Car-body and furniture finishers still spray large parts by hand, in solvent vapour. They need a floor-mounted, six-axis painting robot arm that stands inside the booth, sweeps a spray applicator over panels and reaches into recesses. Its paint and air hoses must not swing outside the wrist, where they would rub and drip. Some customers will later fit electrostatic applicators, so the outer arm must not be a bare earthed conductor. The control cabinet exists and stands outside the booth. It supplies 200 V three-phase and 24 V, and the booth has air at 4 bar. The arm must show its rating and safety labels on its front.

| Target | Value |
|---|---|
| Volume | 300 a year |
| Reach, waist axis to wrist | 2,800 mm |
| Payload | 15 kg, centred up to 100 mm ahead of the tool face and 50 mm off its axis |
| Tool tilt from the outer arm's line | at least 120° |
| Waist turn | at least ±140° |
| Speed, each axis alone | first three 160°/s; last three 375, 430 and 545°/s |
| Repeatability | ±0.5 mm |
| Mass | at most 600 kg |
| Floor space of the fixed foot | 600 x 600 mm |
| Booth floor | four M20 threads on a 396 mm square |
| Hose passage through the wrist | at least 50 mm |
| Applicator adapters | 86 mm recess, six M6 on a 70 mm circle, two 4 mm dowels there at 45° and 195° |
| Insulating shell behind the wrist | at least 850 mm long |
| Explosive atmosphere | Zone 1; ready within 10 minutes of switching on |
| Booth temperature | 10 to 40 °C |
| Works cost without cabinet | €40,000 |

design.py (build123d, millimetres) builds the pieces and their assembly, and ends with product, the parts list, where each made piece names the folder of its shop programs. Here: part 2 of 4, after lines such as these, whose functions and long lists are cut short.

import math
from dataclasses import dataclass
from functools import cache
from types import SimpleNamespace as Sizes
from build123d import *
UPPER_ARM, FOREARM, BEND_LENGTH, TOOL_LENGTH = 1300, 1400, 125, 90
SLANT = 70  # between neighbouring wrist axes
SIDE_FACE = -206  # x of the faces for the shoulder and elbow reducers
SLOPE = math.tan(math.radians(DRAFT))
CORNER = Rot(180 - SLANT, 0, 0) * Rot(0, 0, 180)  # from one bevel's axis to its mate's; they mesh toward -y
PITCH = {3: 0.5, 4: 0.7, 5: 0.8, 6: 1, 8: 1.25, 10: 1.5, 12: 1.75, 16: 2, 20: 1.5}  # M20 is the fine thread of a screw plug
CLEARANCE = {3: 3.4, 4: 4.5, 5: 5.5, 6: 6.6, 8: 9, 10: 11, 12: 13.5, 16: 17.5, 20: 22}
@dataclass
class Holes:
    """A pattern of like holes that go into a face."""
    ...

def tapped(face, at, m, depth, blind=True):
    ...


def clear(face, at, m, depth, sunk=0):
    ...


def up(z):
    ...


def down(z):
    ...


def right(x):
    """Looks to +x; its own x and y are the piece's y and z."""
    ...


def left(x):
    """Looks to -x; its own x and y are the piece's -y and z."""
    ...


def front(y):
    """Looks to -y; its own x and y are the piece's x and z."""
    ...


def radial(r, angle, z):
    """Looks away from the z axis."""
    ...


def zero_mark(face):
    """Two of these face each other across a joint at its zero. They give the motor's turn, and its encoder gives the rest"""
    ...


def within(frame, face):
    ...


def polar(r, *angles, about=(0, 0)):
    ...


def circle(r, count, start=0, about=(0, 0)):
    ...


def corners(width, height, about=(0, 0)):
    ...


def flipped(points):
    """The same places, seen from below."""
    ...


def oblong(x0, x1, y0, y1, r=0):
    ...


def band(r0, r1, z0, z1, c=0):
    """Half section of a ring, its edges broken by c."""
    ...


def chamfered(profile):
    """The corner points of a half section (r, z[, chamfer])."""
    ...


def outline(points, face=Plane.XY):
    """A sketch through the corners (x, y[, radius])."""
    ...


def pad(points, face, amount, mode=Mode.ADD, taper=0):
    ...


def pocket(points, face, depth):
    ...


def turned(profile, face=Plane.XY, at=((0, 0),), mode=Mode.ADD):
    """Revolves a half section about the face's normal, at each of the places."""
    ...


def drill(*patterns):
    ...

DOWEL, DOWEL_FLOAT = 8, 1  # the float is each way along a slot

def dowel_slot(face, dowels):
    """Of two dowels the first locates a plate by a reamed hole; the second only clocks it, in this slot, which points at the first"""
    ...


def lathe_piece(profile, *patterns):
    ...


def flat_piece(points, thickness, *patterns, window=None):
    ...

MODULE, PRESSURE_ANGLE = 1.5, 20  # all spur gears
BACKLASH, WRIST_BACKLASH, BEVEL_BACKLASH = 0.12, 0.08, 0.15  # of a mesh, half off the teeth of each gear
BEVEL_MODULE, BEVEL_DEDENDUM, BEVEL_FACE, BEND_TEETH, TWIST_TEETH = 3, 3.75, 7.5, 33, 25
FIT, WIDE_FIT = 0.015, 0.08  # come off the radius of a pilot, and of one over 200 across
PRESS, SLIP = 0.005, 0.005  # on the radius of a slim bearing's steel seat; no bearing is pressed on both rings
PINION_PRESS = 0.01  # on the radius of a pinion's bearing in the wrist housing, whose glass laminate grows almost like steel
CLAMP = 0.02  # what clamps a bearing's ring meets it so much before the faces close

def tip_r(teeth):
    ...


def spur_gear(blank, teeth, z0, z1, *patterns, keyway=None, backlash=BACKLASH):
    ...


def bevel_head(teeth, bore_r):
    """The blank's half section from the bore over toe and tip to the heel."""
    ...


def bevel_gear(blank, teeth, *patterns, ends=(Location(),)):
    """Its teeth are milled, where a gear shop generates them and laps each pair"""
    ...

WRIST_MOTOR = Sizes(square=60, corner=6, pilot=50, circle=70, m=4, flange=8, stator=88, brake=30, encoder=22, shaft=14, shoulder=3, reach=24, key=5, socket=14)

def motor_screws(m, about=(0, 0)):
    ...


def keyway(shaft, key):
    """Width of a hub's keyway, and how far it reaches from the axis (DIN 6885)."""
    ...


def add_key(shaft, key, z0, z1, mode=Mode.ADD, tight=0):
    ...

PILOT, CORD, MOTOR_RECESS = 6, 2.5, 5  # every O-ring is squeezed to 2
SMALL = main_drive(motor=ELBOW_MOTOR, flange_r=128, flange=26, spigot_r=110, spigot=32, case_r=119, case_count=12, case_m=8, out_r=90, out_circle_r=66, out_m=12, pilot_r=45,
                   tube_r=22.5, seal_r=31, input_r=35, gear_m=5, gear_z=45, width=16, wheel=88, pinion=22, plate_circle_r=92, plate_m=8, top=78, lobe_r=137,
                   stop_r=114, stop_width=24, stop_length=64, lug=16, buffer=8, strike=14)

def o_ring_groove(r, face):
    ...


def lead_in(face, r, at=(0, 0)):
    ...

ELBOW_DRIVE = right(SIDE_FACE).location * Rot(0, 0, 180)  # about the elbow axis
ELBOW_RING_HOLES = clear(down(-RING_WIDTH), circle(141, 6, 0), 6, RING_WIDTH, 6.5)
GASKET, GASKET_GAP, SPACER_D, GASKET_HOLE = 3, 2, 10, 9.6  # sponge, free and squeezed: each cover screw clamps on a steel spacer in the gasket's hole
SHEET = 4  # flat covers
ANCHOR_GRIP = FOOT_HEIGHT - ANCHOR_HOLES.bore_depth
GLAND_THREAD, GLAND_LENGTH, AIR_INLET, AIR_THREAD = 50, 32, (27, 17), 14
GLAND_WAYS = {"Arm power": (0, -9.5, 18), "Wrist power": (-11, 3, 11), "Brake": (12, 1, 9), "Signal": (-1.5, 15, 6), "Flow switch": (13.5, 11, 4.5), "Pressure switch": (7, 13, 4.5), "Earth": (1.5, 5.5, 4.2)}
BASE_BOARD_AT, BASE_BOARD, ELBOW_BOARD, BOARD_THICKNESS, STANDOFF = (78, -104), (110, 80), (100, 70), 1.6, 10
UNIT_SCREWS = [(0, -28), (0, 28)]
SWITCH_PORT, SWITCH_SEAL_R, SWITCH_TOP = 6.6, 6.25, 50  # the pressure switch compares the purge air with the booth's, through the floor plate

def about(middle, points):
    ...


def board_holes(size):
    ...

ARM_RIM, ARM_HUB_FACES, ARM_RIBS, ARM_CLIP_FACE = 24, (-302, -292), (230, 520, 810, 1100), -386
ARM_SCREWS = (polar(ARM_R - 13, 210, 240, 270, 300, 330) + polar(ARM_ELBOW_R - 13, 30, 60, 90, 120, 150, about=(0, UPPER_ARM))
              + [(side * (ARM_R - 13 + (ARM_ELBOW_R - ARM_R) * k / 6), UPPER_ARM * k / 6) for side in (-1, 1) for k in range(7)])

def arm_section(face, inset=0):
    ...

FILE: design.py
def make_arm_gasket():
    with BuildPart() as gasket:
        extrude(arm_section(up(0), 2), GASKET)
        extrude(arm_section(up(0), ARM_RIM), GASKET, mode=Mode.SUBTRACT)
        drill(Holes(up(GASKET), ARM_SCREWS, GASKET_HOLE, GASKET))
    return gasket.part


# ---------------------------------------------------------------- elbow housing
ELBOW_HALF, ELBOW_TOP, ELBOW_BOTTOM, ELBOW_FRONT, ELBOW_BOSS_R, ELBOW_PARTING = 125, 130, -175, 158, 152, -100
ELBOW_BACK, ELBOW_BULKHEAD = -175, 22
ELBOW_DATUM = down(ELBOW_BACK + 3)  # a flat that it stands on while the front is milled
ELBOW_ROWS = [(-ELBOW_HALF, 25), (-122, 13), (-113, 4), (ELBOW_PARTING, 0), (120, 4.6), (ELBOW_HALF, 7)]  # x, and how far the outline is set in there
ELBOW_ROOM = [(-113, 28), (-108, 17), (-98, 12), (101, 16), (107, 22)]
FLUTES, FLUTE_ROWS = (32, 80, 128), [(-70, 130, 8), (0, 124.5, 10), (135, 121.3, 13)]  # z of the flutes between the ribs on top; x, floor and half width along one
LID_OUTLINE = [(-166, -166, 81), (121, -166, 86), (121, 148, 12), (-166, 148, 12)]  # in y and z
LID_WINDOW = [(-148, -144, 62), (101, -144, 66), (101, 126, 15), (-148, 126, 15)]
LID_SCREWS = [(y, z) for y in (-157, 111) for z in (-75, 30, 137)] + [(-23, 137), (-23, -155), (-135, -135), (88, -133)]
LID = right(ELBOW_HALF)
ELBOW_BOARD_AT = (-25, -98)
FOREARM_ROOT, FOREARM_END, FOREARM_END_SIZE, FOREARM_EDGE = 174, 1160, (184, 216), 28
WRIST_WHEEL, WRIST_PINION, GEARHEAD_RATIO = 80, 20, 12
SHAFT_ANGLES = (36, 90, 144)  # each on a tooth of the ring gears
SHAFTS = polar(MODULE * (WRIST_WHEEL + WRIST_PINION) / 2, *SHAFT_ANGLES)
ROOT_ROWS = {96: -131, -22: -169, -142: -133}  # y of each pair of bolts, and z of the plugs' seats behind them
ROOT_BOLTS = [(x, y) for x in (-93, 93) for y in ROOT_ROWS]
ROOT_DOWELS = [(-95, -82), (95, -82)]
ACCESS_THREAD, ACCESS_SUNK = 15, 36  # the root bolts and their driver go in by plugged holes in the back wall
ACCESS_HOLES = [Holes(down(z - ACCESS_SUNK), flipped(p for p in ROOT_BOLTS if p[1] == y), 20 - PITCH[20], ACCESS_SUNK + ACCESS_THREAD, False, 20, ACCESS_SUNK + ACCESS_THREAD, 26, ACCESS_SUNK)
                for y, z in ROOT_ROWS.items()]
WRIST_PLATE_SCREWS, WRIST_PLATE_DOWELS = [(55, 96), (-55, -140)], [(-55, 96), (55, -140)]
MOTOR_WINDOW = [(-94, 11, 9), (94, 11, 9), (94, 77, 9), (34, 77), (34, 108, 9), (-34, 108, 9), (-34, 77), (-94, 77, 9)]
ELBOW_HOLES = Sizes(
    case=tapped(within(ELBOW_DRIVE, down(0)), SMALL.case_at, 8, 20),
    ring=tapped(within(ELBOW_DRIVE, down(0)), ELBOW_RING_HOLES.at, 6, 13),
    lid=tapped(LID, LID_SCREWS, 5, 12),
    root=clear(up(ELBOW_FRONT), ROOT_BOLTS, 10, ELBOW_BULKHEAD),
    plate=tapped(up(ELBOW_FRONT), WRIST_PLATE_SCREWS, 6, 13),
    dowels=Holes(up(ELBOW_FRONT), WRIST_PLATE_DOWELS, DOWEL, ELBOW_BULKHEAD, reamed=True))


def elbow_section(x, inset, end=ELBOW_FRONT):
    return outline([(ELBOW_BOTTOM + inset, ELBOW_BACK + inset, 90 - inset), (ELBOW_TOP - inset, ELBOW_BACK + inset, 95 - inset), (ELBOW_TOP - inset, end), (ELBOW_BOTTOM + inset, end)], right(x))


def elbow_skin(stock=0):
    with BuildPart() as skin:
        rows = ELBOW_ROWS + [(ELBOW_HALF + stock, ELBOW_ROWS[-1][1] + 1)] * bool(stock)
        loft([elbow_section(x, inset, ELBOW_FRONT + (1.2 + (225 - abs(x - ELBOW_PARTING)) * SLOPE) * bool(stock)) for x, inset in rows], ruled=True)
        for z in FLUTES:
            loft([outline([(y, z - half), (y + 6, z - half - 4), (y + 6, z + half + 4), (y, z + half)], right(x)) for x, y, half in FLUTE_ROWS], ruled=True, mode=Mode.SUBTRACT)
        turned([(0, SIDE_FACE - stock), (ELBOW_BOSS_R, SIDE_FACE - stock), (ELBOW_BOSS_R + 3, ELBOW_PARTING), (ELBOW_BOSS_R, -80), (ELBOW_BOSS_R - 10, -58), (120, -30), (0, -30)], right(0))
    return skin.part


def elbow_room(stock=0):
    with BuildPart() as room:
        loft([elbow_section(x, inset, ELBOW_FRONT - ELBOW_BULKHEAD) for x, inset in ELBOW_ROOM], ruled=True)
        turned([(0, -10), (SMALL.spigot_r - stock, -10), (SMALL.spigot_r - stock, 30), (142, 30, 5), (142, 122), (132, 142), (108, 170), (0, 170)], Plane(ELBOW_DRIVE))
        split(bisect_by=up(ELBOW_FRONT - ELBOW_BULKHEAD), keep=Keep.BOTTOM)
        pad(LID_WINDOW, LID.offset(10), -40)
        for holes in ACCESS_HOLES:
            turned(band(0, 17, -holes.depth, 0, 2), holes.face, holes.at, Mode.SUBTRACT)
    return room.part


def make_elbow_housing():
    with BuildPart() as housing:
        add(elbow_skin())
        split(bisect_by=ELBOW_DATUM, keep=Keep.BOTTOM)
        add(elbow_room(), mode=Mode.SUBTRACT)
        pocket(MOTOR_WINDOW, up(ELBOW_FRONT), ELBOW_BULKHEAD)
        lead_in(left(SIDE_FACE), SMALL.spigot_r)
        drill(*vars(ELBOW_HOLES).values(), *ACCESS_HOLES)
    return housing.part


LID_THREADS = tapped(up(SHEET), about(ELBOW_BOARD_AT, board_holes(ELBOW_BOARD)), 3, SHEET, blind=False)


def make_elbow_lid():
    with BuildPart() as lid:
        add(flat_piece(LID_OUTLINE, SHEET, (LID_SCREWS, CLEARANCE[5])))
        drill(LID_THREADS)
    return lid.part


def make_lid_gasket():
    return flat_piece(LID_OUTLINE, GASKET, (LID_SCREWS, GASKET_HOLE), window=LID_WINDOW)


# ---------------------------------------------------------------- wrist gearheads (60 frame: pilot 40, four M5 on 52) and their plate
GEARHEAD_LENGTH, GEARHEAD_PILOT, GEARHEAD_SCREWS, STUB, STUB_KEY = 70, 40, circle(26, 4, 45), 14, 5
GEARHEAD_THREADS = [tapped(down(0), GEARHEAD_SCREWS, 5, 10), tapped(up(GEARHEAD_LENGTH), motor_screws(WRIST_MOTOR), 4, 10)]
WRIST_PLATE = FOREARM_ROOT - ELBOW_FRONT
WRIST_PLATE_HOLES = Sizes(
    gearheads=clear(up(FOREARM_ROOT), [p for at in SHAFTS for p in about(at, GEARHEAD_SCREWS)], 5, WRIST_PLATE, 8),
    root=clear(up(FOREARM_ROOT), ROOT_BOLTS, 10, WRIST_PLATE),
    screws=clear(up(FOREARM_ROOT), WRIST_PLATE_SCREWS, 6, WRIST_PLATE, 7),
    dowels=Holes(up(FOREARM_ROOT), WRIST_PLATE_DOWELS[:1] + ROOT_DOWELS, DOWEL, WRIST_PLATE, reamed=True))


def make_gearhead_case():
    with BuildPart() as case:
        turned([(0, -3), (GEARHEAD_PILOT / 2 - FIT, -3, 0.5), (GEARHEAD_PILOT / 2 - FIT, 0), (29.9, 0), (29.9, 55), (0, 55)])
        pad(oblong(-30, 30, -30, 30, 6), up(55), GEARHEAD_LENGTH - 55)
        turned([(0, -3), (8.53, -3), (8.53, 15.95), (20.03, 15.95), (20.03, 55.05), (13, 55.05), (13, 66.05), (25, 66.05), (25, GEARHEAD_LENGTH), (0, GEARHEAD_LENGTH)], mode=Mode.SUBTRACT)
        drill(*GEARHEAD_THREADS)
    return case.part


def make_gearhead_output():
    with BuildPart() as output:
        turned([(0, -40), (STUB / 2 - FIT, -40, 0.5), (STUB / 2 - FIT, -6), (8.5, -6), (8.5, 16), (20, 16), (20, 40), (0, 40)])
        add_key(STUB, STUB_KEY, -36, -11)
    return output.part


def make_gearhead_input():
    with BuildPart() as hub:
        turned([(0, 40.05), (20, 40.05), (20, 55), (12.5, 55), (12.5, 66), (7, 66), (7, 45), (0, 45)])
        width, reach = keyway(WRIST_MOTOR.shaft, WRIST_MOTOR.key)
        pocket(oblong(0, reach, -width / 2, width / 2), up(66), 21)
    return hub.part


def make_wrist_motor_plate():
    with BuildPart() as plate:
        pad(forearm_section(FOREARM_ROOT), up(ELBOW_FRONT), WRIST_PLATE)
        drill(Holes(up(FOREARM_ROOT), SHAFTS, GEARHEAD_PILOT, WRIST_PLATE), *vars(WRIST_PLATE_HOLES).values())
        extrude(dowel_slot(up(ELBOW_FRONT), WRIST_PLATE_DOWELS), WRIST_PLATE, mode=Mode.SUBTRACT)
        for x, y in SHAFTS:
            lead_in(down(ELBOW_FRONT), GEARHEAD_PILOT / 2, (x, -y))
    return plate.part


# ---------------------------------------------------------------- forearm and the shafts in it
FOREARM_WALL, CAST_STOCK = 14.5, 2  # the stock is faced off the ends of the nylon castings
FOREARM_END_WALL = FOREARM_WALL - CAST_STOCK
SIDE_TAPER = math.degrees(math.atan((ELBOW_HALF - FOREARM_END_SIZE[0] / 2) / (FOREARM_END - FOREARM_ROOT)))
NEAR_SIDE = within(Pos(-ELBOW_HALF, 0, FOREARM_ROOT) * Rot(0, SIDE_TAPER, 0), left(0))
SIDE_POCKET = [(-10, 375, 14), (109, 375, 14), (74, 915, 14), (-20, 915, 14)]
SIDE_REBATE, REBATE_DEPTH = [(-24, 335, 20), (127, 335, 20), (88, 935, 20), (-35, 935, 20)], 2.5
SIDE_COVER = [(-23.5, 335.5, 19.5), (126.5, 335.5, 19.5), (87.5, 934.5, 19.5), (-34.5, 934.5, 19.5)]  # lies in the rebate
SIDE_THREADS = tapped(NEAR_SIDE.offset(-REBATE_DEPTH), [(x0 + (x1 - x0) * k / 3, 360 + 175 * k) for x0, x1 in ((-17, -26.6), (118, 83.8)) for k in range(4)], 5, 7)
HOSE_ENTRY = within(Pos(ELBOW_HALF, 0, FOREARM_ROOT) * Rot(0, -SIDE_TAPER, 0) * Pos(0, -66, 526), right(0))  # in the far wall, where the upper arm can't pinch the hoses
HOSE_HOLE, HOSE_WAYS = Holes(HOSE_ENTRY, [(0, 0)], 52, FOREARM_WALL + 3), Holes(up(SHEET), [(0, 0)] + circle(17, 6), 12.5, SHEET + FOREARM_WALL)
HOSE_BUSHING = [(0, -FOREARM_WALL), (25.9, -FOREARM_WALL, 1), (25.9, 0), (38, 0), (38, SHEET, 1), (0, SHEET)]
BUSHING_THREADS = tapped(HOSE_ENTRY, circle(32, 4, 45), 5, 7)
ROOT_OPENING, END_OPENING = oblong(-76, 76, -120, 100, 15), oblong(-76, 76, -60, 90.5, 12)
WRIST_BOLTS, WRIST_DOWELS = corners(167, 136) + corners(96, 199), [(-83.5, -15), (83.5, -15)]  # the dowels take the torque of axis 4
SLEEVE_HOLES = Holes(down(FOREARM_ROOT), flipped(ROOT_BOLTS), 16, FOREARM_END_WALL)
SLEEVE_SEAT, SLEEVE_SEAT_R, SLEEVE_LENGTH = 10.5, 12.5, 17  # the cast wall is faced from behind, under each sleeve's flange
BUSH_D, BUSH_LENGTH = 9, 12  # self-tapping steel bushes for the wrist bolts
BUSH_HOLES = Holes(up(FOREARM_END), WRIST_BOLTS, 8, BUSH_LENGTH + 2, True)
FOREARM_DOWEL_HOLES = [Holes(down(FOREARM_ROOT), flipped(ROOT_DOWELS), DOWEL, FOREARM_END_WALL, reamed=True), Holes(up(FOREARM_END), WRIST_DOWELS, DOWEL, 13.5, True, reamed=True)]
ROOT_SLEEVE = [(0, 0.05), (8.04, 0.05, 0.6), (8.04, SLEEVE_SEAT), (12, SLEEVE_SEAT), (12, SLEEVE_LENGTH, 0.5), (0, SLEEVE_LENGTH)]  # a screw draws it in; its shank is knurled, and drawn plain
SLEEVE_THREAD = tapped(up(SLEEVE_LENGTH), [(0, 0)], 10, SLEEVE_LENGTH, blind=False)


def forearm_section(z, inset=0):
    share = (z - FOREARM_ROOT) / (FOREARM_END - FOREARM_ROOT)
    half, low, high = (a + (b - a) * share for a, b in ((ELBOW_HALF, FOREARM_END_SIZE[0] / 2), (ELBOW_BOTTOM, -FOREARM_END_SIZE[1] / 2), (ELBOW_TOP, FOREARM_END_SIZE[1] / 2)))
    return oblong(inset - half, half - inset, low + inset, high - inset, FOREARM_EDGE - inset)


def forearm_body(inset=0, ends=0):
    return Solid.make_loft([outline(forearm_section(z, inset), up(z)).wire() for z in (FOREARM_ROOT + ends, FOREARM_END - ends)], ruled=True)


def make_forearm():
    with BuildPart() as forearm:
        add(forearm_body())
        first, last = FOREARM_ROOT + FOREARM_END_WALL, FOREARM_END - FOREARM_END_WALL
        loft([outline(forearm_section(z, FOREARM_WALL + c), up(z)) for z, c in ((first, 1), (first + 1, 0), (last - 1, 0), (last, 1))], ruled=True, mode=Mode.SUBTRACT)
        pocket(SIDE_REBATE, NEAR_SIDE, REBATE_DEPTH)
        pocket(SIDE_POCKET, NEAR_SIDE, FOREARM_WALL + 3)
        pad(ROOT_OPENING, up(FOREARM_ROOT), FOREARM_END_WALL, Mode.SUBTRACT)
        pocket(END_OPENING, up(FOREARM_END), FOREARM_END_WALL)
        turned(band(0, SLEEVE_SEAT_R, SLEEVE_SEAT, FOREARM_WALL), up(FOREARM_ROOT), ROOT_BOLTS, Mode.SUBTRACT)
        drill(SLEEVE_HOLES, BUSH_HOLES, *FOREARM_DOWEL_HOLES, SIDE_THREADS, HOSE_HOLE, BUSHING_THREADS)
    return forearm.part


def make_forearm_cover():
    return flat_piece(SIDE_COVER, SHEET, (SIDE_THREADS.at, CLEARANCE[5]))


def make_hose_bushing():
    return lathe_piece(HOSE_BUSHING, HOSE_WAYS, clear(up(SHEET), BUSHING_THREADS.at, 5, SHEET))


def make_root_sleeve():
    return lathe_piece(ROOT_SLEEVE, SLEEVE_THREAD)


# Each shaft has a universal joint at both ends, and a greased spline that slides as the nylon grows
SHAFT_D, SHAFT_WALL, SHAFT_SPIGOT_R, COUPLING_LENGTH, SHAFT_FLOAT = 25, 1.5, 10.95, 70, 12  # the float is each way
JOINT_D, JOINT_LENGTH, JOINT_BORE, JOINT_NECK_R, JOINT_NECK = 28, 70, 36, 10, 35
SPLINE_ROOT, SPLINE_TIP, SPLINE_WIDTH, SPLINE_LENGTH = 11, 14, 3, 55  # ISO 14, 6 x 11 x 14
SHAFT_START, SHAFT_END = ELBOW_FRONT + 6, FOREARM_END - 6
COUPLING_MOUTH = SHAFT_END - JOINT_LENGTH - SHAFT_FLOAT
SHAFT_LENGTH = COUPLING_MOUTH - COUPLING_LENGTH - SHAFT_START - JOINT_LENGTH
COUPLING = [(SPLINE_ROOT / 2, JOINT_NECK), (JOINT_NECK_R, JOINT_NECK), (JOINT_NECK_R, 0), (SHAFT_D / 2, 0, 1), (SHAFT_D / 2, COUPLING_LENGTH), (SHAFT_SPIGOT_R, COUPLING_LENGTH),
            (SHAFT_SPIGOT_R, COUPLING_LENGTH + 8, 0.5), (SPLINE_ROOT / 2, COUPLING_LENGTH + 8)]
JOINT_THREAD = tapped(left(-JOINT_D / 2), [(0, 20)], 5, 8, blind=False)


def make_shaft_tube():
    return lathe_piece(band(SHAFT_D / 2 - SHAFT_WALL, SHAFT_D / 2, 0, SHAFT_LENGTH))


def spline_section(play=0):
    half = (SPLINE_WIDTH - play) / 2
    flank = [(r, math.degrees(math.asin(half / r))) for r in (SPLINE_ROOT / 2 - 0.2, SPLINE_TIP / 2 - play)]
    return [polar(r, 60 * k + side * a)[0] for k in range(6) for side in (-1, 1) for r, a in flank[::-side]]


def make_shaft_coupling():
    with BuildPart() as coupling:
        turned(COUPLING)
        pad(spline_section(), up(0), COUPLING[-1][1], Mode.SUBTRACT)
    return coupling.part


def universal_joint(*tail):
    """Yokes, cross and boot are drawn as one"""
    r, (width, reach) = JOINT_D / 2, keyway(STUB, STUB_KEY)
    boot = [(r - 2 * (k % 2), JOINT_BORE + 4 * k) for k in range(7)]
    turned([(0, JOINT_BORE), (STUB / 2, JOINT_BORE), (STUB / 2, 0, 0.5), (r, 0, 1), *boot, (r, JOINT_LENGTH, 1), *tail])
    pad(oblong(0, reach, -width / 2, width / 2), up(0), JOINT_BORE, Mode.SUBTRACT)
    drill(JOINT_THREAD)


def make_rear_joint():
    with BuildPart() as joint:
        universal_joint((SHAFT_SPIGOT_R, JOINT_LENGTH), (SHAFT_SPIGOT_R, JOINT_LENGTH + 20, 1), (0, JOINT_LENGTH + 20))
    return joint.part


def make_front_joint():
    neck, root, z = JOINT_NECK_R - FIT, SPLINE_ROOT / 2 - 0.05, JOINT_LENGTH + JOINT_NECK
    with BuildPart() as joint:
        universal_joint((neck, JOINT_LENGTH), (neck, z, 2), (root, z), (root, z + SPLINE_LENGTH + 6, 3), (0, z + SPLINE_LENGTH + 6))
        pad(spline_section(2 * FIT), up(z), SPLINE_LENGTH)
    return joint.part


# ---------------------------------------------------------------- wrist; z counts from the apex of each piece's bevel gears
HOUSING_FRONT, HOUSING_BACK, HOUSING_R, KNUCKLE_R, HAND_R, BEND_RING_R = 96, FOREARM - FOREARM_END, 100, 75, 60, 78
GEAR_ROOM_END, WRIST_BOLT_SEAT, BORE_R, LINER_R, LINER_WALL, SECTION = 168, 208, 29.3, 29, 1.5, 8  # SECTION: of the slim bearings
ROLL_FACE, BEND_FACE, TWIST_FACE = 84, 70, 68  # where the gears end, at the three main bearings
KNUCKLE_END, HAND_END = 57.5, 55.5  # where the nylon ends, under the steel rings of axes 5 and 6
GEAR_PLANES, GEAR_WIDTH = {"roll": 120, "bend": 135, "twist": 150}, 12
ROLL_SEAT_AT, ROLL_GEAR_AT = polar(85, 15, 63, 117, 165, 216, 270, 324), circle(65.5, 12, 15)
BEND_GEAR_AT, TWIST_GEAR_AT = circle(46.5, 20), circle(32.2, 16)  # these screws clamp the two inner ring gears to their sleeves
BEND_RING_AT, BEND_HUB_AT, NOSE_RING_AT = circle(73, 11, 90), circle(55, 12, 15), circle(54, 8, 22.5)
KNUCKLE_DOWELS, HAND_DOWELS, DOWEL_DEPTH = circle(65.5, 6), circle(55, 6), 10  # they take the torque of axes 4 and 5 into the nylon
# A straight liner and two elbows that turn in the hollow gears keep the hoses off the teeth
LINER_SEAT_R, LINER_LEG, LINER_GAP = LINER_R - 0.1, 36, 0.5
HOSE_LINER = (LINER_LEG + LINER_GAP, HOUSING_BACK - 3)  # between the first elbow and a lip of the housing
HOSE_GUIDE = [(LINER_R - LINER_WALL, 0), (47, 0, 0.5), (47, SHEET, 0.5), (30, SHEET), (30, 300, 1), (LINER_R - LINER_WALL, 300, 1)]  # behind the housing, between the shafts
GUIDE_THREADS = tapped(up(HOUSING_BACK), circle(40, 4, 45), 5, 7)
LINER_SEALS, LINER_CORD, LINER_TRACK = (31.5, 76), 2, (57.4, 2 * LINER_R, 9)  # O-rings in the gears' bores run on steel sleeves on an elbow's two legs
SLEEVE_SEALS, IDLER_SEALS = (43, LINER_SEALS[0]), (BEND_LENGTH - LINER_SEALS[0], LINER_SEALS[1])  # one on each side of each gap between the liners
TOOL_CIRCLE_R, TOOL_PILOT_R, TOOL_FLANGE_R = 35, 43, 58
FLANGE_DOWELS = polar(TOOL_CIRCLE_R, 45, 195)  # they drive the flange; the mouths of their holes take the applicator's dowels
INSERT_LENGTH = {4: 8, 6: 10}


def insert_holes(face, at, m):
    return Holes(face, at, m + 1, INSERT_LENGTH[m] + 2)


def dowel_holes(face, at):
    return Holes(face, at, 5, DOWEL_DEPTH + 1, True, reamed=True)


def grease_port(face):
    return Holes(face, [(0, 0)], 7, 16)


def seal_grooves(*heights):
    """In a hollow gear's bore, from the highest down."""
    floor = LINER_R + 0.875 * LINER_CORD
    return [p for z in heights for p in ((BORE_R, z + 1.3), (floor, z + 1.3), (floor, z - 1.3), (BORE_R, z - 1.3))]


def bearing_ring(seat, outside, face, top):
    """The steel ring that holds a main bearing's outer ring and the seal in front of it."""
    mouth = face - SECTION - SPACER_SPIGOT
    return [(seat + SLIP, mouth, 0.3), (outside, mouth, 0.3), (outside, top, 0.5), (seat - 0.5, top, 0.3), (seat - 0.5, top - 4), (seat - LAND, top - 4), (seat - LAND, face), (seat + SLIP, face)]


def bearing_spacer(seat, outside, face, foot):
    """It clamps that outer ring from behind. Its foot is ground at assembly to set the bevel gears' backlash."""
    top, step = face - SECTION + CLAMP, face - SECTION - SPACER_SPIGOT
    return [(seat - LAND, foot, 0.3), (outside, foot, 0.3), (outside, step), (seat - FIT, step), (seat - FIT, top, 0.3), (seat - LAND, top)]


LAND, SPACER_SPIGOT, BEND_SEAT_R, TWIST_SEAT_R = 2.5, 1.5, 68, 48
ROLL_FLANGE_R, ROLL_FLANGE_Z, ROLL_FLANGE_GAP = 96, HOUSING_FRONT - 3, 0.3  # the roll seat's flange shuts the mouths of the pinion rooms
ROLL_SEAT = [(78.5, 64, 0.3), (82, 64, 0.5), (82, 78), (92, 78, 0.5), (92, ROLL_FLANGE_Z), (ROLL_FLANGE_R, ROLL_FLANGE_Z, 0.3), (ROLL_FLANGE_R, HOUSING_FRONT, 0.3),
             (78 + SLIP, HOUSING_FRONT, 0.5), (78 + SLIP, ROLL_FACE), (75.5, ROLL_FACE), (75.5, 70), (78.5, 70)]
ROLL_RING = [(75.5, 60), (HOUSING_R - 9, 60), (HOUSING_R - 3, 64), (HOUSING_R, 72), (HOUSING_R, HOUSING_FRONT, 1), (ROLL_FLANGE_R + ROLL_FLANGE_GAP, HOUSING_FRONT),
             (ROLL_FLANGE_R + ROLL_FLANGE_GAP, ROLL_FLANGE_Z - ROLL_FLANGE_GAP), (92.03, ROLL_FLANGE_Z - ROLL_FLANGE_GAP, 0.5), (92.03, 78), (82.3, 78), (82.3, 63.8), (75.5, 63.8)]
RING_SCREW_ANGLES, RING_SCREW_Z, SINK_R = (2, 128, 243), 87, 4.5
ROLL_RING_HOLES = [clear(radial(HOUSING_R, a, RING_SCREW_Z), [(0, 0)], 4, 9) for a in RING_SCREW_ANGLES]
ROLL_SEAT_THREADS = [tapped(up(HOUSING_FRONT), ROLL_SEAT_AT, 6, 13)] + [tapped(radial(92, a, RING_SCREW_Z), [(0, 0)], 4, 9) for a in RING_SCREW_ANGLES]
LIMITER_D, LIMITER_LENGTH, LIMITER_FLANGE = 9, HOUSING_BACK - WRIST_BOLT_SEAT, 1.5  # steel sleeves take the preload of every screw through the housing
ROLL_SEAT_HOLES = Holes(up(HOUSING_BACK), ROLL_SEAT_AT, LIMITER_D, HOUSING_BACK - HOUSING_FRONT, bore=15, bore_depth=HOUSING_BACK - HOUSING_FRONT - LIMITER_LENGTH)
WRIST_BOLT_HOLES, BOLT_NICHE = Holes(down(WRIST_BOLT_SEAT), WRIST_BOLTS, LIMITER_D, LIMITER_LENGTH), 20
HOUSING_DOWEL_HOLES = Holes(up(HOUSING_BACK), WRIST_DOWELS, DOWEL, 12.5, True, reamed=True)
HOUSING_GREASE = Holes(front(-103), [(22, 141)], 8 - PITCH[8], 44, True, 8, 16, 16, 8)  # grease goes in here, and out at the plugs of knuckle and hand
KNUCKLE_INSERTS = [insert_holes(up(ROLL_FACE), ROLL_GEAR_AT, 4), insert_holes(within(CORNER, up(KNUCKLE_END)), BEND_RING_AT, 4), grease_port(left(-KNUCKLE_R))]
HAND_INSERTS = [insert_holes(up(BEND_LENGTH - BEND_FACE), BEND_HUB_AT, 4), insert_holes(within(CORNER, up(HAND_END)), NOSE_RING_AT, 4), grease_port(right(HAND_R))]
KNUCKLE_DOWEL_HOLES, HAND_DOWEL_HOLES = dowel_holes(KNUCKLE_INSERTS[0].face, KNUCKLE_DOWELS), dowel_holes(HAND_INSERTS[0].face, HAND_DOWELS)
WRIST_MARKS = Sizes(roll_ring=zero_mark(within(Pos(0, 86), down(60))), knuckle=zero_mark(radial(KNUCKLE_R, 90, 52)), bend_ring=zero_mark(radial(BEND_RING_R, 8, 74)),
                    hand=zero_mark(radial(BEND_RING_R, -8, 42)), nose_ring=zero_mark(radial(HAND_R, 90, 73)), flange=zero_mark(radial(TOOL_FLANGE_R, 90, 81)))
BEND_RING, BEND_SPACER = bearing_ring(BEND_SEAT_R, BEND_RING_R, BEND_FACE, 78), bearing_spacer(BEND_SEAT_R, BEND_RING_R, BEND_FACE, KNUCKLE_END)
NOSE_RING, NOSE_SPACER = bearing_ring(TWIST_SEAT_R, HAND_R, TWIST_FACE, 77), bearing_spacer(TWIST_SEAT_R, HAND_R, TWIST_FACE, HAND_END)
NOSE_SKIRT_R, NOSE_SKIRT_END, NOSE_BORE_R = 47, 42, 44  # the nose spacer's skirt centres it, and shuts the ways to the bend ring's screws
NOSE_SPACER = [(NOSE_BORE_R, NOSE_SKIRT_END), (NOSE_SKIRT_R + 0.05, NOSE_SKIRT_END, 0.5), (NOSE_SKIRT_R + 0.05, HAND_END), *NOSE_SPACER[1:], (TWIST_SEAT_R - LAND, 54), (NOSE_BORE_R, 52)]
BEND_RING_HOLES, NOSE_RING_HOLES = clear(up(78), BEND_RING_AT, 4, 17.5, 4), clear(up(77), NOSE_RING_AT, 4, 18.5, 4.5)
BEND_SPACER_HOLES, NOSE_SPACER_HOLES = clear(up(KNUCKLE_END + 3), BEND_RING_AT, 4, 3), clear(up(HAND_END + 3), NOSE_RING_AT, 4, 3)
# Hardened rings on the nylon necks are the tracks of the lip seals, and clamp the bearings' inner rings. Their ends are ground to suit the measured neck and bearing
ROLL_TRACK, BEND_TRACK, TRACK_PRESS = band(70.5, 72.5, 59, ROLL_FACE + CLAMP, 0.4), band(60.5, 62.5, 46, BEND_LENGTH - BEND_FACE + CLAMP, 0.4), 0.04
TOOL_FLANGE = [(BORE_R, 70), (40 + FIT, 70), (40 + FIT, TWIST_FACE - CLAMP, 0.3), (42.5, TWIST_FACE - CLAMP, 0.3), (42.5, 78), (TOOL_FLANGE_R, 78, 0.5), (TOOL_FLANGE_R, 87, 4), (TOOL_PILOT_R, 87),
               (TOOL_PILOT_R, TOOL_LENGTH, 0.5), (BORE_R, TOOL_LENGTH, 0.3), *seal_grooves(LINER_SEALS[1])]
TOOL_HOLES = [clear(up(TOOL_LENGTH), circle(TOOL_CIRCLE_R, 6, 30), 4, 20, 9), tapped(up(TOOL_LENGTH), circle(TOOL_CIRCLE_R, 6), 6, 10), Holes(up(TOOL_LENGTH), FLANGE_DOWELS, 4, 20, reamed=True)]
ROLL_GEAR = [(58 + SLIP, ROLL_FACE, 0.5), (70 - SLIP, ROLL_FACE, 0.5), (70 - SLIP, 92), (72.5, 92), (72.5, 96, 0.5), (tip_r(WRIST_WHEEL), 96), (tip_r(WRIST_WHEEL), 106), (57.5, 106), (57.5, 120),
             (tip_r(WRIST_WHEEL), 120), (tip_r(WRIST_WHEEL), 132), (53.5, 132, 0.5), (53.5, 103), (55.5, 103), (55.5, 102), (58 + SLIP, 102)]
ROLL_GEAR_HOLES, ROLL_GEAR_DOWELS = clear(down(ROLL_FACE), ROLL_GEAR_AT, 4, 12), Holes(down(ROLL_FACE), KNUCKLE_DOWELS, 5, 12, reamed=True)
BEND_GEAR = [(40.5, 100), (43 - FIT, 100, 0.3), (43 - FIT, 102), (52.5, 102), (52.5, 135), (tip_r(WRIST_WHEEL), 135), (tip_r(WRIST_WHEEL), 147), (40.5, 147, 0.5)]
BEND_GEAR_HOLES = clear(up(147), BEND_GEAR_AT, 3, 45, 27)
TWIST_GEAR = [(35, 142, 0.3), (39, 142), (39, 150), (tip_r(WRIST_WHEEL), 150), (tip_r(WRIST_WHEEL), 162), (BORE_R, 162), (BORE_R, 146), (35, 146)]
TWIST_GEAR_HOLES = clear(up(162), TWIST_GEAR_AT, 3, 16)
BEND_SLEEVE = bevel_head(BEND_TEETH, 40.5) + [(49.5, 80), (52.5, 80), (52.5, 86), (50 + PRESS, 86), (50 + PRESS, 102, 0.3), (43 - PRESS, 102, 0.3), (43 - PRESS, 42), (40.5, 42)]
BEND_SLEEVE_THREADS = tapped(up(102), BEND_GEAR_AT, 3, 8)
TWIST_SLEEVE = bevel_head(TWIST_TEETH, BORE_R) + [(37.5, 42), (35 - SLIP, 42), (35 - SLIP, 146, 0.3), (BORE_R, 146), *seal_grooves(*SLEEVE_SEALS)]
TWIST_SLEEVE_THREADS = tapped(up(146), TWIST_GEAR_AT, 3, 10)
SLEEVE_SPACER = band(35.1, 37.5, 0, 42, 0.3)
BEND_HUB = bevel_head(BEND_TEETH, 40.5) + [(49.5, 42), (51, 43.5), (51, 54), (62.5, 54, 0.5), (62.5, 62), (60 - SLIP, 62), (60 - SLIP, BEND_FACE, 0.3),
                                           (48 + SLIP, BEND_FACE, 0.3), (48 + SLIP, 48), (45.5, 48), (45.5, 47), (40.5, 47)]
BEND_HUB_HOLES, BEND_HUB_DOWELS = clear(up(BEND_FACE), BEND_HUB_AT, 4, 16), Holes(up(BEND_FACE), [(y, x) for x, y in HAND_DOWELS], 5, 16, reamed=True)
IDLER_HEAD = bevel_head(TWIST_TEETH, BORE_R) + [(37.5, 36), (40 + PRESS, 38.5)]

IDLER = IDLER_HEAD + [(40 + PRESS, 56), (42.5, 56), (42.5, 60), (40 + PRESS, 60)] + [(r, BEND_LENGTH - z) for r, z in IDLER_HEAD[::-1]] + seal_grooves(*IDLER_SEALS)
TWIST_HUB = IDLER_HEAD[:-1] + [(40, 38.5), (40, 52), (42.5, 54.5), (42.5, 60), (40 - SLIP, 60), (40 - SLIP, 70, 0.3), (BORE_R, 70)]
TWIST_HUB_HOLES = [tapped(up(70), circle(TOOL_CIRCLE_R, 6), 4, 10.5), Holes(up(70), [(y, -x) for x, y in FLANGE_DOWELS], 4, 9, True, reamed=True)]
# Each pinion runs in a needle bearing NKI 20/16 behind its teeth, and a 6202 locates it. Each outer ring lies between a shoulder and a circlip
NEEDLE_BEARING, BALL_BEARING = Sizes(bore=20, outside=32, width=16, raceway=24, z=GEAR_ROOM_END), Sizes(bore=15, outside=35, width=11, z=HOUSING_BACK - 16)
NEEDLE_END, CLIP_FACE = (b.z + b.width for b in (NEEDLE_BEARING, BALL_BEARING))
NEEDLE_JOURNAL_R, JOURNAL_R = (b.bore / 2 + 0.006 for b in (NEEDLE_BEARING, BALL_BEARING))  # m5
NEEDLE_SEAT_R, BALL_SEAT_R = (b.outside / 2 - PINION_PRESS for b in (NEEDLE_BEARING, BALL_BEARING))
SHAFT_CLIP = Sizes(groove=14.3, slot=1.1, thick=1, back=2.2, lug=3.6, hole=1.7, gap=3.3)  # DIN 471 15 x 1
BORE_CLIP = Sizes(groove=37, slot=1.6, thick=1.5, back=3.4, lug=5.4, hole=2.5, gap=6.8)  # DIN 472 35 x 1.5
PINION_NECK_R, PINION_WAIST_R, PINION_WAY_R, PINION_KEY = 11.5, 9.75, 14, (250, 275)
HOUSING_SPIGOT, PINION_ROOM_R = (78 - 2 * FIT, ROLL_FACE + SECTION - CLAMP), 17.5
HOUSING_BORES = [(75.5, 112), (66, 164), (40, GEAR_ROOM_END), (LINER_SEAT_R, HOSE_LINER[1]), (LINER_R - LINER_WALL, HOUSING_BACK)]  # radius, and where it ends
SHELL_WALL, KNUCKLE_BORE_R, KNUCKLE_SPIGOT, HAND_SPIGOT_R = 14, 55.5, (58 - 2 * FIT, ROLL_FACE + 2), 48 - 2 * FIT
KNUCKLE_NECK, HAND_NECK = ((track[0][0] + TRACK_PRESS, track[0][1]) for track in (ROLL_TRACK, BEND_TRACK))
BEND_BORE, BEND_SPIGOT = (63.2, 38), (BEND_SEAT_R - LAND - 2 * FIT, KNUCKLE_END + 3.5)  # a nylon spigot in steel only tightens as it warms


def housing_skin():
    half, high = FOREARM_END_SIZE[0] / 2, FOREARM_END_SIZE[1] / 2
    with BuildPart() as skin:
        loft([outline(oblong(-x, x, -y, y, r), up(z)) for z, x, y, r in ((HOUSING_FRONT, HOUSING_R, HOUSING_R, HOUSING_R - 1), (HOUSING_BACK, half, high, FOREARM_EDGE))], ruled=True)
    return skin.part


def make_wrist_housing():
    spigot, z = HOUSING_SPIGOT
    with BuildPart() as housing:
        add(housing_skin())
        turned(band(0, spigot, z, HOUSING_FRONT))
        for bore, end in HOUSING_BORES:
            turned(band(0, bore, z, end), mode=Mode.SUBTRACT)
        turned([(0, z), (PINION_ROOM_R, z), (PINION_ROOM_R, GEAR_ROOM_END), (NEEDLE_SEAT_R, GEAR_ROOM_END), (NEEDLE_SEAT_R, NEEDLE_END), (PINION_WAY_R, NEEDLE_END), (PINION_WAY_R, BALL_BEARING.z),
                (BALL_SEAT_R, BALL_BEARING.z), (BALL_SEAT_R, HOUSING_BACK - 0.5), (BALL_SEAT_R + 0.5, HOUSING_BACK), (0, HOUSING_BACK)], at=SHAFTS, mode=Mode.SUBTRACT)
        for start in (GEAR_ROOM_END - BORE_CLIP.slot, CLIP_FACE):
            turned(band(0, BORE_CLIP.groove / 2, 0, BORE_CLIP.slot), up(start), SHAFTS, Mode.SUBTRACT)
        with BuildSketch(up(z)):
            for x, y in WRIST_BOLTS:
                SlotCenterPoint((1.1 * x, 1.1 * y), (x, y), BOLT_NICHE)
        extrude(amount=WRIST_BOLT_SEAT - z, mode=Mode.SUBTRACT)
        drill(ROLL_SEAT_HOLES, WRIST_BOLT_HOLES, HOUSING_DOWEL_HOLES, HOUSING_GREASE, GUIDE_THREADS)
    return housing.part


MITRE = Plane(Rot(-SLANT / 2, 0, 0))


def bent_tube(r, first, second):
    """Two arms on the axes of a corner, round a ball; each is given by its half section beyond the ball."""
    for frame, profile in ((Location(), first), (CORNER, second)):
        points = [(0, x, z) for x, z in chamfered([(r, 0), *profile, (0, -r)])]
        section = Face(Wire([*Wire.make_polygon(points, close=False).edges(), Edge.make_three_point_arc(points[-1], (0, *polar(r, -45)[0]), points[0])]))
        add(frame * Solid.revolve(section, 360, Axis.Z).split(MITRE, Keep.TOP))


def knuckle_skin(stock):
    first, second = KNUCKLE_SPIGOT[1] + stock, BEND_SPIGOT[1] + stock
    with BuildPart() as skin:
        bent_tube(KNUCKLE_R, [(KNUCKLE_R, first), (0, first)], [(KNUCKLE_R, 55), (0, 55)])
        turned([(0, 40), (KNUCKLE_R - 1, 40), (BEND_RING_R, 47), (BEND_RING_R, second), (0, second)], Plane(CORNER))
    return skin.part


def make_knuckle():
    r, (neck, z0), (spigot, z1), (bore, floor), (pilot, end) = KNUCKLE_R - SHELL_WALL, KNUCKLE_NECK, KNUCKLE_SPIGOT, BEND_BORE, BEND_SPIGOT
    first, second = (z + CAST_STOCK - SHELL_WALL for z in (z1, end))
    with BuildPart() as room:
        bent_tube(r, [(r, first), (0, first)], [(r, second), (0, second)])
        with BuildSketch(MITRE), Locations((0, -10)):  # the wall keeps its thickness in the crook
            Ellipse(55, 70)
        extrude(amount=9, both=True)
    with BuildPart() as knuckle:
        add(knuckle_skin(0))
        add(room.part, mode=Mode.SUBTRACT)
        turned([(neck, z0), (KNUCKLE_R + 0.5, z0), (KNUCKLE_R + 0.5, z1), (spigot, z1), (spigot, ROLL_FACE), (neck, ROLL_FACE, 0.5)], mode=Mode.SUBTRACT)
        turned(band(0, KNUCKLE_BORE_R, z0, z1), mode=Mode.SUBTRACT)
        for ring in (band(0, bore, floor, end), band(pilot, BEND_RING_R + 0.5, KNUCKLE_END, end)):
            turned(ring, Plane(CORNER), mode=Mode.SUBTRACT)
        drill(*KNUCKLE_INSERTS, KNUCKLE_DOWEL_HOLES, WRIST_MARKS.knuckle)
    return knuckle.part


def make_hand():
    top, (neck, collar) = BEND_LENGTH - BEND_FACE, HAND_NECK
    with BuildPart() as hand:  # sintered round its hollow
        bent_tube(HAND_R, [(HAND_R, 44), (0, 44)], [(HAND_R, HAND_END), (0, HAND_END)])
        turned([(0, 19), (HAND_R - 2, 19), (BEND_RING_R, 28), (BEND_RING_R, collar, 0.5), (neck, collar), (neck, top, 0.5), (HAND_SPIGOT_R, top), (HAND_SPIGOT_R, top + 2), (0, top + 2)])
        Sphere(48, mode=Mode.SUBTRACT)
        turned(band(0, 45.5, 0, top + 2), mode=Mode.SUBTRACT)
        turned([(0, 0), (NOSE_BORE_R, 0), (NOSE_BORE_R, NOSE_SKIRT_END - 1), (NOSE_SKIRT_R, NOSE_SKIRT_END - 1), (NOSE_SKIRT_R, HAND_END), (HAND_R + 0.5, HAND_END), (HAND_R + 0.5, TWIST_FACE), (0, TWIST_FACE)],
               Plane(CORNER), mode=Mode.SUBTRACT)
        drill(*HAND_INSERTS, HAND_DOWEL_HOLES, WRIST_MARKS.hand, Holes(up(collar), flipped(BEND_RING_AT), 7.4, 70))  # the last: the ways to the bend ring's screws
    return hand.part


def make_roll_ring():
    with BuildPart() as ring:
        turned(ROLL_RING)
        drill(*ROLL_RING_HOLES, WRIST_MARKS.roll_ring)
        for holes in ROLL_RING_HOLES:
            turned([(0, -SINK_R), (SINK_R, 0), (0, 0)], holes.face, mode=Mode.SUBTRACT)
    return ring.part


def make_roll_seat():
    return lathe_piece(ROLL_SEAT, *ROLL_SEAT_THREADS)


def make_roll_track():
    return lathe_piece(ROLL_TRACK)


def make_bend_track():
    return lathe_piece(BEND_TRACK)


def make_bend_ring():
    return lathe_piece(BEND_RING, BEND_RING_HOLES, WRIST_MARKS.bend_ring)


def make_bend_spacer():
    return lathe_piece(BEND_SPACER, BEND_SPACER_HOLES)


def make_nose_ring():
    return lathe_piece(NOSE_RING, NOSE_RING_HOLES, WRIST_MARKS.nose_ring)


def make_nose_spacer():
    return lathe_piece(NOSE_SPACER, NOSE_SPACER_HOLES)


def make_tool_flange():
    return lathe_piece(TOOL_FLANGE, *TOOL_HOLES, WRIST_MARKS.flange)


def ring_gear(axis, blank, *holes):
    return spur_gear(blank, WRIST_WHEEL, GEAR_PLANES[axis], GEAR_PLANES[axis] + GEAR_WIDTH, *holes, backlash=WRIST_BACKLASH)


def make_roll_gear():
    return ring_gear("roll", ROLL_GEAR, ROLL_GEAR_HOLES, ROLL_GEAR_DOWELS)


def make_bend_gear():
    return ring_gear("bend", BEND_GEAR, BEND_GEAR_HOLES)


def make_twist_gear():
    return ring_gear("twist", TWIST_GEAR, TWIST_GEAR_HOLES)


def make_bend_sleeve():
    return bevel_gear(BEND_SLEEVE, BEND_TEETH, BEND_SLEEVE_THREADS)


def make_bend_hub():
    return bevel_gear(BEND_HUB, BEND_TEETH, BEND_HUB_HOLES, BEND_HUB_DOWELS)


def make_twist_sleeve():
    return bevel_gear(TWIST_SLEEVE, TWIST_TEETH, TWIST_SLEEVE_THREADS)


def make_idler():
    return bevel_gear(IDLER, TWIST_TEETH, ends=(Location(), Pos(0, 0, BEND_LENGTH) * Rot(180, 0, 0)))


def make_twist_hub():
    return bevel_gear(TWIST_HUB, TWIST_TEETH, *TWIST_HUB_HOLES)


def make_sleeve_spacer():
    return lathe_piece(SLEEVE_SPACER)


def pinion_teeth(axis):
    return GEAR_PLANES[axis] - 1, GEAR_PLANES[axis] + GEAR_WIDTH + 1


def pinion_blank(axis):
    (z0, z1), r, groove, edge = pinion_teeth(axis), tip_r(WRIST_PINION), SHAFT_CLIP.groove / 2, CLIP_FACE + SHAFT_CLIP.slot
    return [(0, z0), (r, z0), (r, z1), (PINION_NECK_R, z1), (PINION_NECK_R, GEAR_ROOM_END), (NEEDLE_JOURNAL_R, GEAR_ROOM_END), (NEEDLE_JOURNAL_R, NEEDLE_END), (PINION_WAIST_R, NEEDLE_END + 2),
            (PINION_WAIST_R, BALL_BEARING.z), (JOURNAL_R, BALL_BEARING.z), (JOURNAL_R, CLIP_FACE), (groove, CLIP_FACE), (groove, edge), (JOURNAL_R, edge),
            (JOURNAL_R, edge + 2), (STUB / 2 - FIT, edge + 2.5), (STUB / 2 - FIT, 278, 1), (0, 278)]


def make_wrist_pinion(axis):
    with BuildPart() as pinion:
        add(spur_gear(pinion_blank(axis), WRIST_PINION, *pinion_teeth(axis), backlash=WRIST_BACKLASH))
        add_key(STUB, STUB_KEY, *PINION_KEY, Mode.SUBTRACT)
    return pinion.part


def make_hose_liner():
    return lathe_piece(band(LINER_R - LINER_WALL, LINER_R, *HOSE_LINER))


def make_hose_guide():
    return lathe_piece(HOSE_GUIDE, clear(up(SHEET), GUIDE_THREADS.at, 5, SHEET))


def make_elbow_liner():
    r, bore, long = LINER_SEAT_R, LINER_R - LINER_WALL, BEND_LENGTH - LINER_LEG - LINER_GAP
    with BuildPart() as room:
        bent_tube(bore, [(bore, LINER_LEG + 1), (0, LINER_LEG + 1)], [(bore, long + 1), (0, long + 1)])
    with BuildPart() as liner:
        seat, half = LINER_TRACK[0] / 2 - 0.1, LINER_TRACK[2] / 2
        bent_tube(r, *([(r, z - half), (seat, z - half), (seat, leg), (0, leg)] for z, leg in zip(LINER_SEALS, (LINER_LEG, long))))
        add(room.part, mode=Mode.SUBTRACT)
    return liner.part


def make_board(size):
    return flat_piece(oblong(-size[0] / 2, size[0] / 2, -size[1] / 2, size[1] / 2), BOARD_THICKNESS, (board_holes(size), 3.2))


# ---------------------------------------------------------------- standard parts
HEAD = {3: (5.5, 2.5), 4: (7, 3), 5: (8.5, 4), 6: (10, 5), 8: (13, 6), 10: (16, 8), 12: (18, 10), 16: (24, 14)}  # ISO 4762: across, key
BUTTON = {4: (7.6, 2.2, 2.5), 5: (9.5, 2.75, 3), 6: (10.5, 3.3, 4)}  # ISO 7380: across, high, key
BONDED_SEAL = {8: (8.7, 14, 1), 10: (10.7, 16, 1.5)}  # bore, outside and thickness, drawn as tightened, lip and ring as one


def hexagon(across):
    return circle(across / math.sqrt(3), 6)


def make_screw(m, length):
    across, key = HEAD[m]
    with BuildPart() as screw:
        turned([(0, -length), (m / 2, -length, 0.4), (m / 2, 0), (across / 2, 0), (across / 2, m, 0.09 * m), (0, m)])
        pocket(hexagon(key), up(m), 0.55 * m)
    return screw.part


def make_button_screw(m, length):
    across, high, key = BUTTON[m]
    with BuildPart() as screw:
        turned([(0, -length), (m / 2, -length, 0.4), (m / 2, 0), (across / 2, 0), (across / 2, 0.15 * high), (0.42 * across, 0.55 * high), (0.24 * across, high), (0, high)])
        pocket(hexagon(key), up(high), 0.6 * high)
    return screw.part


def make_countersunk_screw():
    with BuildPart() as screw:
        turned([(0, -16), (2, -16, 0.4), (2, -2.48), (4.48, 0), (0, 0)])
        pocket(hexagon(2.5), up(0), 1.8)
    return screw.part


def make_access_plug():
    with BuildPart() as plug:
        turned([(0, -14), (10, -14, 1), (10, 0), (12.5, 0), (12.5, 4, 0.5), (0, 4)])
        pocket(hexagon(10), up(4), 7.5)
    return plug.part


def make_limiter():
    r = LIMITER_D / 2 - 0.05
    return lathe_piece([(3.2, -LIMITER_LENGTH), (r, -LIMITER_LENGTH, 0.3), (r, 0), (7, 0), (7, LIMITER_FLANGE), (3.2, LIMITER_FLANGE)])


def make_threaded_bush():
    return lathe_piece(band(3, BUSH_D / 2, -BUSH_LENGTH, 0))


def make_set_screw():
    with BuildPart() as screw:
        turned(band(0, 2.5, -5, 0, 0.5))
        pocket(hexagon(2.5), up(0), 2)
    return screw.part


def make_lock_nut():
    with BuildPart() as nut:
        pad(hexagon(8), up(0), 4.7)
        turned([(0, 4.7), (3.75, 4.7), (3.2, 6.2), (0, 6.2)])
        drill(Holes(up(6.2), [(0, 0)], 5, 6.2))
    return nut.part


def make_anchor_bolt():
    with BuildPart() as bolt:
        pad(hexagon(30), up(0), 12.5)
        turned(band(0, 17.4, 0, 12.5, 2), mode=Mode.INTERSECT)
        turned(band(0, 10, -ANCHOR_GRIP, 0))  # it goes on into the booth's floor plate
    return bolt.part


def make_ring(bore, outside, width, c=0):
    return lathe_piece(band(bore / 2, outside / 2, 0, width, c))


def make_insert(m):
    return lathe_piece(band(m / 2, m / 2 + 0.5, -INSERT_LENGTH[m], 0))


def make_inner_ring(bore):
    r, lip, mid = bore / 2, bore / 2 + 0.4 * SECTION, SECTION / 2
    return lathe_piece([(r, 0, 0.5), (lip, 0), (lip, mid - 1.5), (lip - 1.5, mid), (lip, mid + 1.5), (lip, SECTION), (r, SECTION, 0.5)])


def make_outer_ring(bore):
    """Its rolling elements are drawn as a ridge"""
    r, lip, mid, ridge = bore / 2 + SECTION, bore / 2 + 0.6 * SECTION, SECTION / 2, 0.2 * SECTION + 1.47
    return lathe_piece([(lip, 0), (r, 0, 0.5), (r, SECTION, 0.5), (lip, SECTION), (lip, mid + ridge), (lip - ridge, mid), (lip, mid - ridge)])


BALL_CIRCLE_R, BALL_R, BALL_COUNT, BALL_LANDS = 12.6, 2.98, 8, (10.8, 14.5)  # bearing 6202


def make_ball_race(r0, r1):
    with BuildPart() as race:
        turned(band(r0, r1, 0, BALL_BEARING.width, 0.6))
        with Locations((0, 0, BALL_BEARING.width / 2)):
            Torus(BALL_CIRCLE_R, BALL_R + 0.03, mode=Mode.SUBTRACT)
    return race.part


def make_ball_cage():
    with BuildPart() as cage:
        turned(band(BALL_CIRCLE_R - 0.8, BALL_CIRCLE_R + 0.8, 1.5, BALL_BEARING.width - 1.5))
        with Locations((0, 0, BALL_BEARING.width / 2)), PolarLocations(BALL_CIRCLE_R, BALL_COUNT, 20):
            Sphere(BALL_R, rotation=(0, 90, 0))
    return cage.part


def make_needle_ring():
    """The outer ring; its needles are drawn as a band between its ribs"""
    r, width, rib, needles = NEEDLE_BEARING.outside / 2, NEEDLE_BEARING.width, NEEDLE_BEARING.raceway / 2 + 0.5, NEEDLE_BEARING.raceway / 2 + 0.02
    return lathe_piece([(rib, 0), (r, 0, 0.45), (r, width, 0.45), (rib, width), (rib, width - 2), (needles, width - 2), (needles, 2), (rib, 2)])


def make_lip_seal(shaft, outside, width):
    r0, r1 = shaft / 2, outside / 2
    t = (r1 - r0) / 4
    return lathe_piece([(r0 + t, 0), (r1, 0), (r1, width), (r1 - t, width), (r1 - t, t), (r0 + 2 * t, t), (r0 + t, 0.85 * width), (r0, 0.85 * width), (r0, 0.6 * width)])


def make_o_ring(r, cord=CORD):
    with BuildPart() as ring:
        Torus(r, cord / 2)
    return ring.part


def open_circlip(c, r):
    """The gap, toward -y, and the holes for the pliers on that radius."""
    angle = math.degrees(math.asin((c.gap / 2 + c.hole) / r))
    pocket(oblong(-c.gap / 2, c.gap / 2, -c.groove, 0), up(c.thick), c.thick)
    drill(Holes(up(c.thick), polar(r, 270 - angle, 270 + angle), c.hole, c.thick))


def make_pinion_clip():
    c, floor = SHAFT_CLIP, SHAFT_CLIP.groove / 2
    with BuildPart() as clip:
        with BuildSketch():
            Circle(floor + c.lug)
            Rectangle(c.gap + 4 * c.hole, c.groove, align=(Align.CENTER, Align.MAX), mode=Mode.INTERSECT)
            with Locations((0, 0.2 * c.back)):
                Circle(floor + 0.8 * c.back)
            Circle(floor, mode=Mode.SUBTRACT)
        extrude(amount=c.thick)
        open_circlip(c, floor + c.lug / 2)
    return clip.part


def make_bearing_clip():
    c, floor = BORE_CLIP, BORE_CLIP.groove / 2
    with BuildPart() as clip:
        turned(band(floor - c.lug, floor, 0, c.thick))
        with BuildSketch():
            with Locations((0, -0.2 * c.back)):
                Circle(floor - 0.8 * c.back)
            Rectangle(c.gap + 4 * c.hole, c.groove, align=(Align.CENTER, Align.MAX), mode=Mode.SUBTRACT)
        extrude(amount=c.thick, mode=Mode.SUBTRACT)
        open_circlip(c, floor - c.lug / 2)
    return clip.part


def make_key():
    with BuildPart() as key:
        add_key(STUB, STUB_KEY, *PINION_KEY, tight=0.03)
    return key.part


TRUNK_D, ARM_BUNDLE_D, CLIP_LINING = 20, 15, 2.8


def make_p_clip(d):
    """The screw at the origin, the bundle along y."""
    r = d / 2 + CLIP_LINING
    with BuildPart() as clip:
        turned(band(d / 2, r, -6, 6), front(0), [(-r - 5, r)])
        pad(oblong(-r - 5, 6, -6, 6), up(0), 2)
        drill(clear(up(2), [(0, 0)], 5, 2))
    return clip.part


def make_gland():
    r = GLAND_THREAD / 2
    with BuildPart() as gland:
        pad(hexagon(55), up(0), 7)
        pad(hexagon(52), up(10), 14)
        turned([(0, -14), (r, -14), (r, 0), (31, 0), (31, 3), (r - 1, 3), (r - 1, 24), (r, 24), (r - 1, 29), (r - 4, GLAND_LENGTH), (0, GLAND_LENGTH)])
        turned(band(0, r - 3, -14, 8), mode=Mode.SUBTRACT)
        drill(*(Holes(up(GLAND_LENGTH), [(x, y)], d, GLAND_LENGTH) for x, y, d in GLAND_WAYS.values()))
    return gland.part


def make_gland_nut():
    return flat_piece(hexagon(57), 7, ([(0, 0)], GLAND_THREAD))


def make_air_inlet():
    with BuildPart() as union:
        add(hexagon_fitting(AIR_THREAD, 24, 17, 5, (12, 6)))
        drill(Holes(up(11), [(0, 0)], 4, 35, bore=6, bore_depth=15))
    return union.part


def make_air_inlet_nut():
    return flat_piece(hexagon(17), 4, ([(0, 0)], AIR_THREAD))


def hexagon_fitting(m, thread, across, height, top=None):
    with BuildPart() as fitting:
        pad(hexagon(across), up(0), height)
        turned(band(0, m / 2, -thread, 0))
        if top:
            turned(band(0, top[0] / 2, height - 1, height + top[1], 1))
    return fitting.part


def make_grease_nipple():
    return hexagon_fitting(8, 6, 10, 4, (6.5, 7))


def make_relief_vent():
    return hexagon_fitting(12, 8, 19, 8, (18, 20))


def make_standoff():
    with BuildPart() as standoff:
        add(hexagon_fitting(3, 4, 5.5, STANDOFF))
        drill(Holes(up(STANDOFF), [(0, 0)], 3, 7))
    return standoff.part


def footed_unit(width, length, height, dome=None):
    with BuildPart() as unit:
        pad(oblong(-width / 2, width / 2, -34, 34, 4), up(0), 3)
        pad(oblong(-width / 2, width / 2, -length / 2, length / 2, 4), up(3), height - 3)
        if dome:
            turned(band(0, dome[0] / 2, height - 2, height + dome[1], 2))
        drill(clear(up(3), UNIT_SCREWS, 4, 3))
    return unit.part


def make_regulator():
    return footed_unit(42, 42, 45, (32, 45))


def make_purge_switch(port, seal_r):
    """One port is in its foot and one in its side; the diaphragm or flap between them is not drawn"""
    with BuildPart() as switch:
        add(footed_unit(46, 44, 30, (40, 14)))
        turned(band(0, 4, 44, SWITCH_TOP))  # M8 socket
        o_ring_groove(seal_r, down(0))
        drill(Holes(down(0), [(0, 0)], port, port + 4), Holes(left(-23), [(0, 18)], port - 1, 2 * port))
    return switch.part


def make_battery():
    return footed_unit(38, 44, 55)


# ---------------------------------------------------------------- assembly: each copy's place, body and step
# Cap screws are class 12.9. Every screw in metal but the earth screws and grease plugs is set with threadlocker, which also seals the through threads
PLACES, BODIES, JOINS, JOINTS, COUPLES, ORDER = {}, {"base": []}, [], [], [], []
FLIP = Rot(180, 0, 0)


def point(frame, x=0, y=0, z=0):
    return [round(v, 4) for v in (frame * Pos(x, y, z)).position]


def way(frame, x=0, y=0, z=0):
    return [round(v, 7) for v in (frame * Pos(x, y, z)).position - frame.position]


def place(piece, body, *frames):
    names = [f"{piece}-{len(PLACES.get(piece, [])) + k + 1}" for k in range(len(frames))]
    PLACES.setdefault(piece, []).extend(frames)
    BODIES.setdefault(body, []).extend(names)
    return names


def put(steps, names, frame, *moves):
    """moves lead from its place outward: each a length along the frame's z, or a vector in the frame."""
    moves = [Vector(m) if isinstance(m, tuple) else Vector(0, 0, m) for m in moves]
    how = {"path": [way(frame, *m) for m in moves]} if len(moves) > 1 else {"from": way(frame, *moves[0].normalized()), "travel": moves[0].length} if moves else {}
    steps.append({"put": names, **how})
    return names


def fit(steps, piece, body, frames, *moves, pressed=None):
    frames = frames if isinstance(frames, list) else [frames]
    names = put(steps, place(piece, body, *frames), frames[0], *moves)
    JOINS.extend([name, pressed, "press"] for name in names if pressed)
    return names[0]


def fit_group(steps, name, group, frame, *moves):
    steps.append({"group": name, "steps": group})
    put(steps, ["@" + name], frame, *moves)


def fit_bearing(steps, piece, frame, travel, shaft, housing):
    """shaft and housing: the body of each ring."""
    return put(steps, place(piece + " inner ring", shaft, frame) + place(piece + " outer ring", housing, frame), frame, travel)


def fit_gasket(steps, gasket, body, frame, screws, travel):
    fit(steps, gasket, body, frame * Pos(0, 0, (GASKET_GAP - GASKET) / 2), travel)
    fit(steps, "Spacer washer", body, [frame * Pos(x, y) for x, y in screws], travel)


def fit_cover(steps, cover, gasket, body, face, screw, holes):
    fit_gasket(steps, gasket, body, face.location, holes.at, 60)
    fit(steps, cover, body, face.offset(GASKET_GAP).location, 60)
    fit(steps, screw, body, holes.seats(GASKET_GAP + SHEET), 60)


def hinge(name, on, moves, frame, **more):
    JOINTS.append({"name": name, "type": "hinge", "on": on, "moves": moves, "at": point(frame), "axis": way(frame, z=1), **more})


def couple(follows, drive, ratio, between, **more):
    COUPLES.append({"follows": follows, "drive": drive, "ratio": ratio, "between": between, **more})
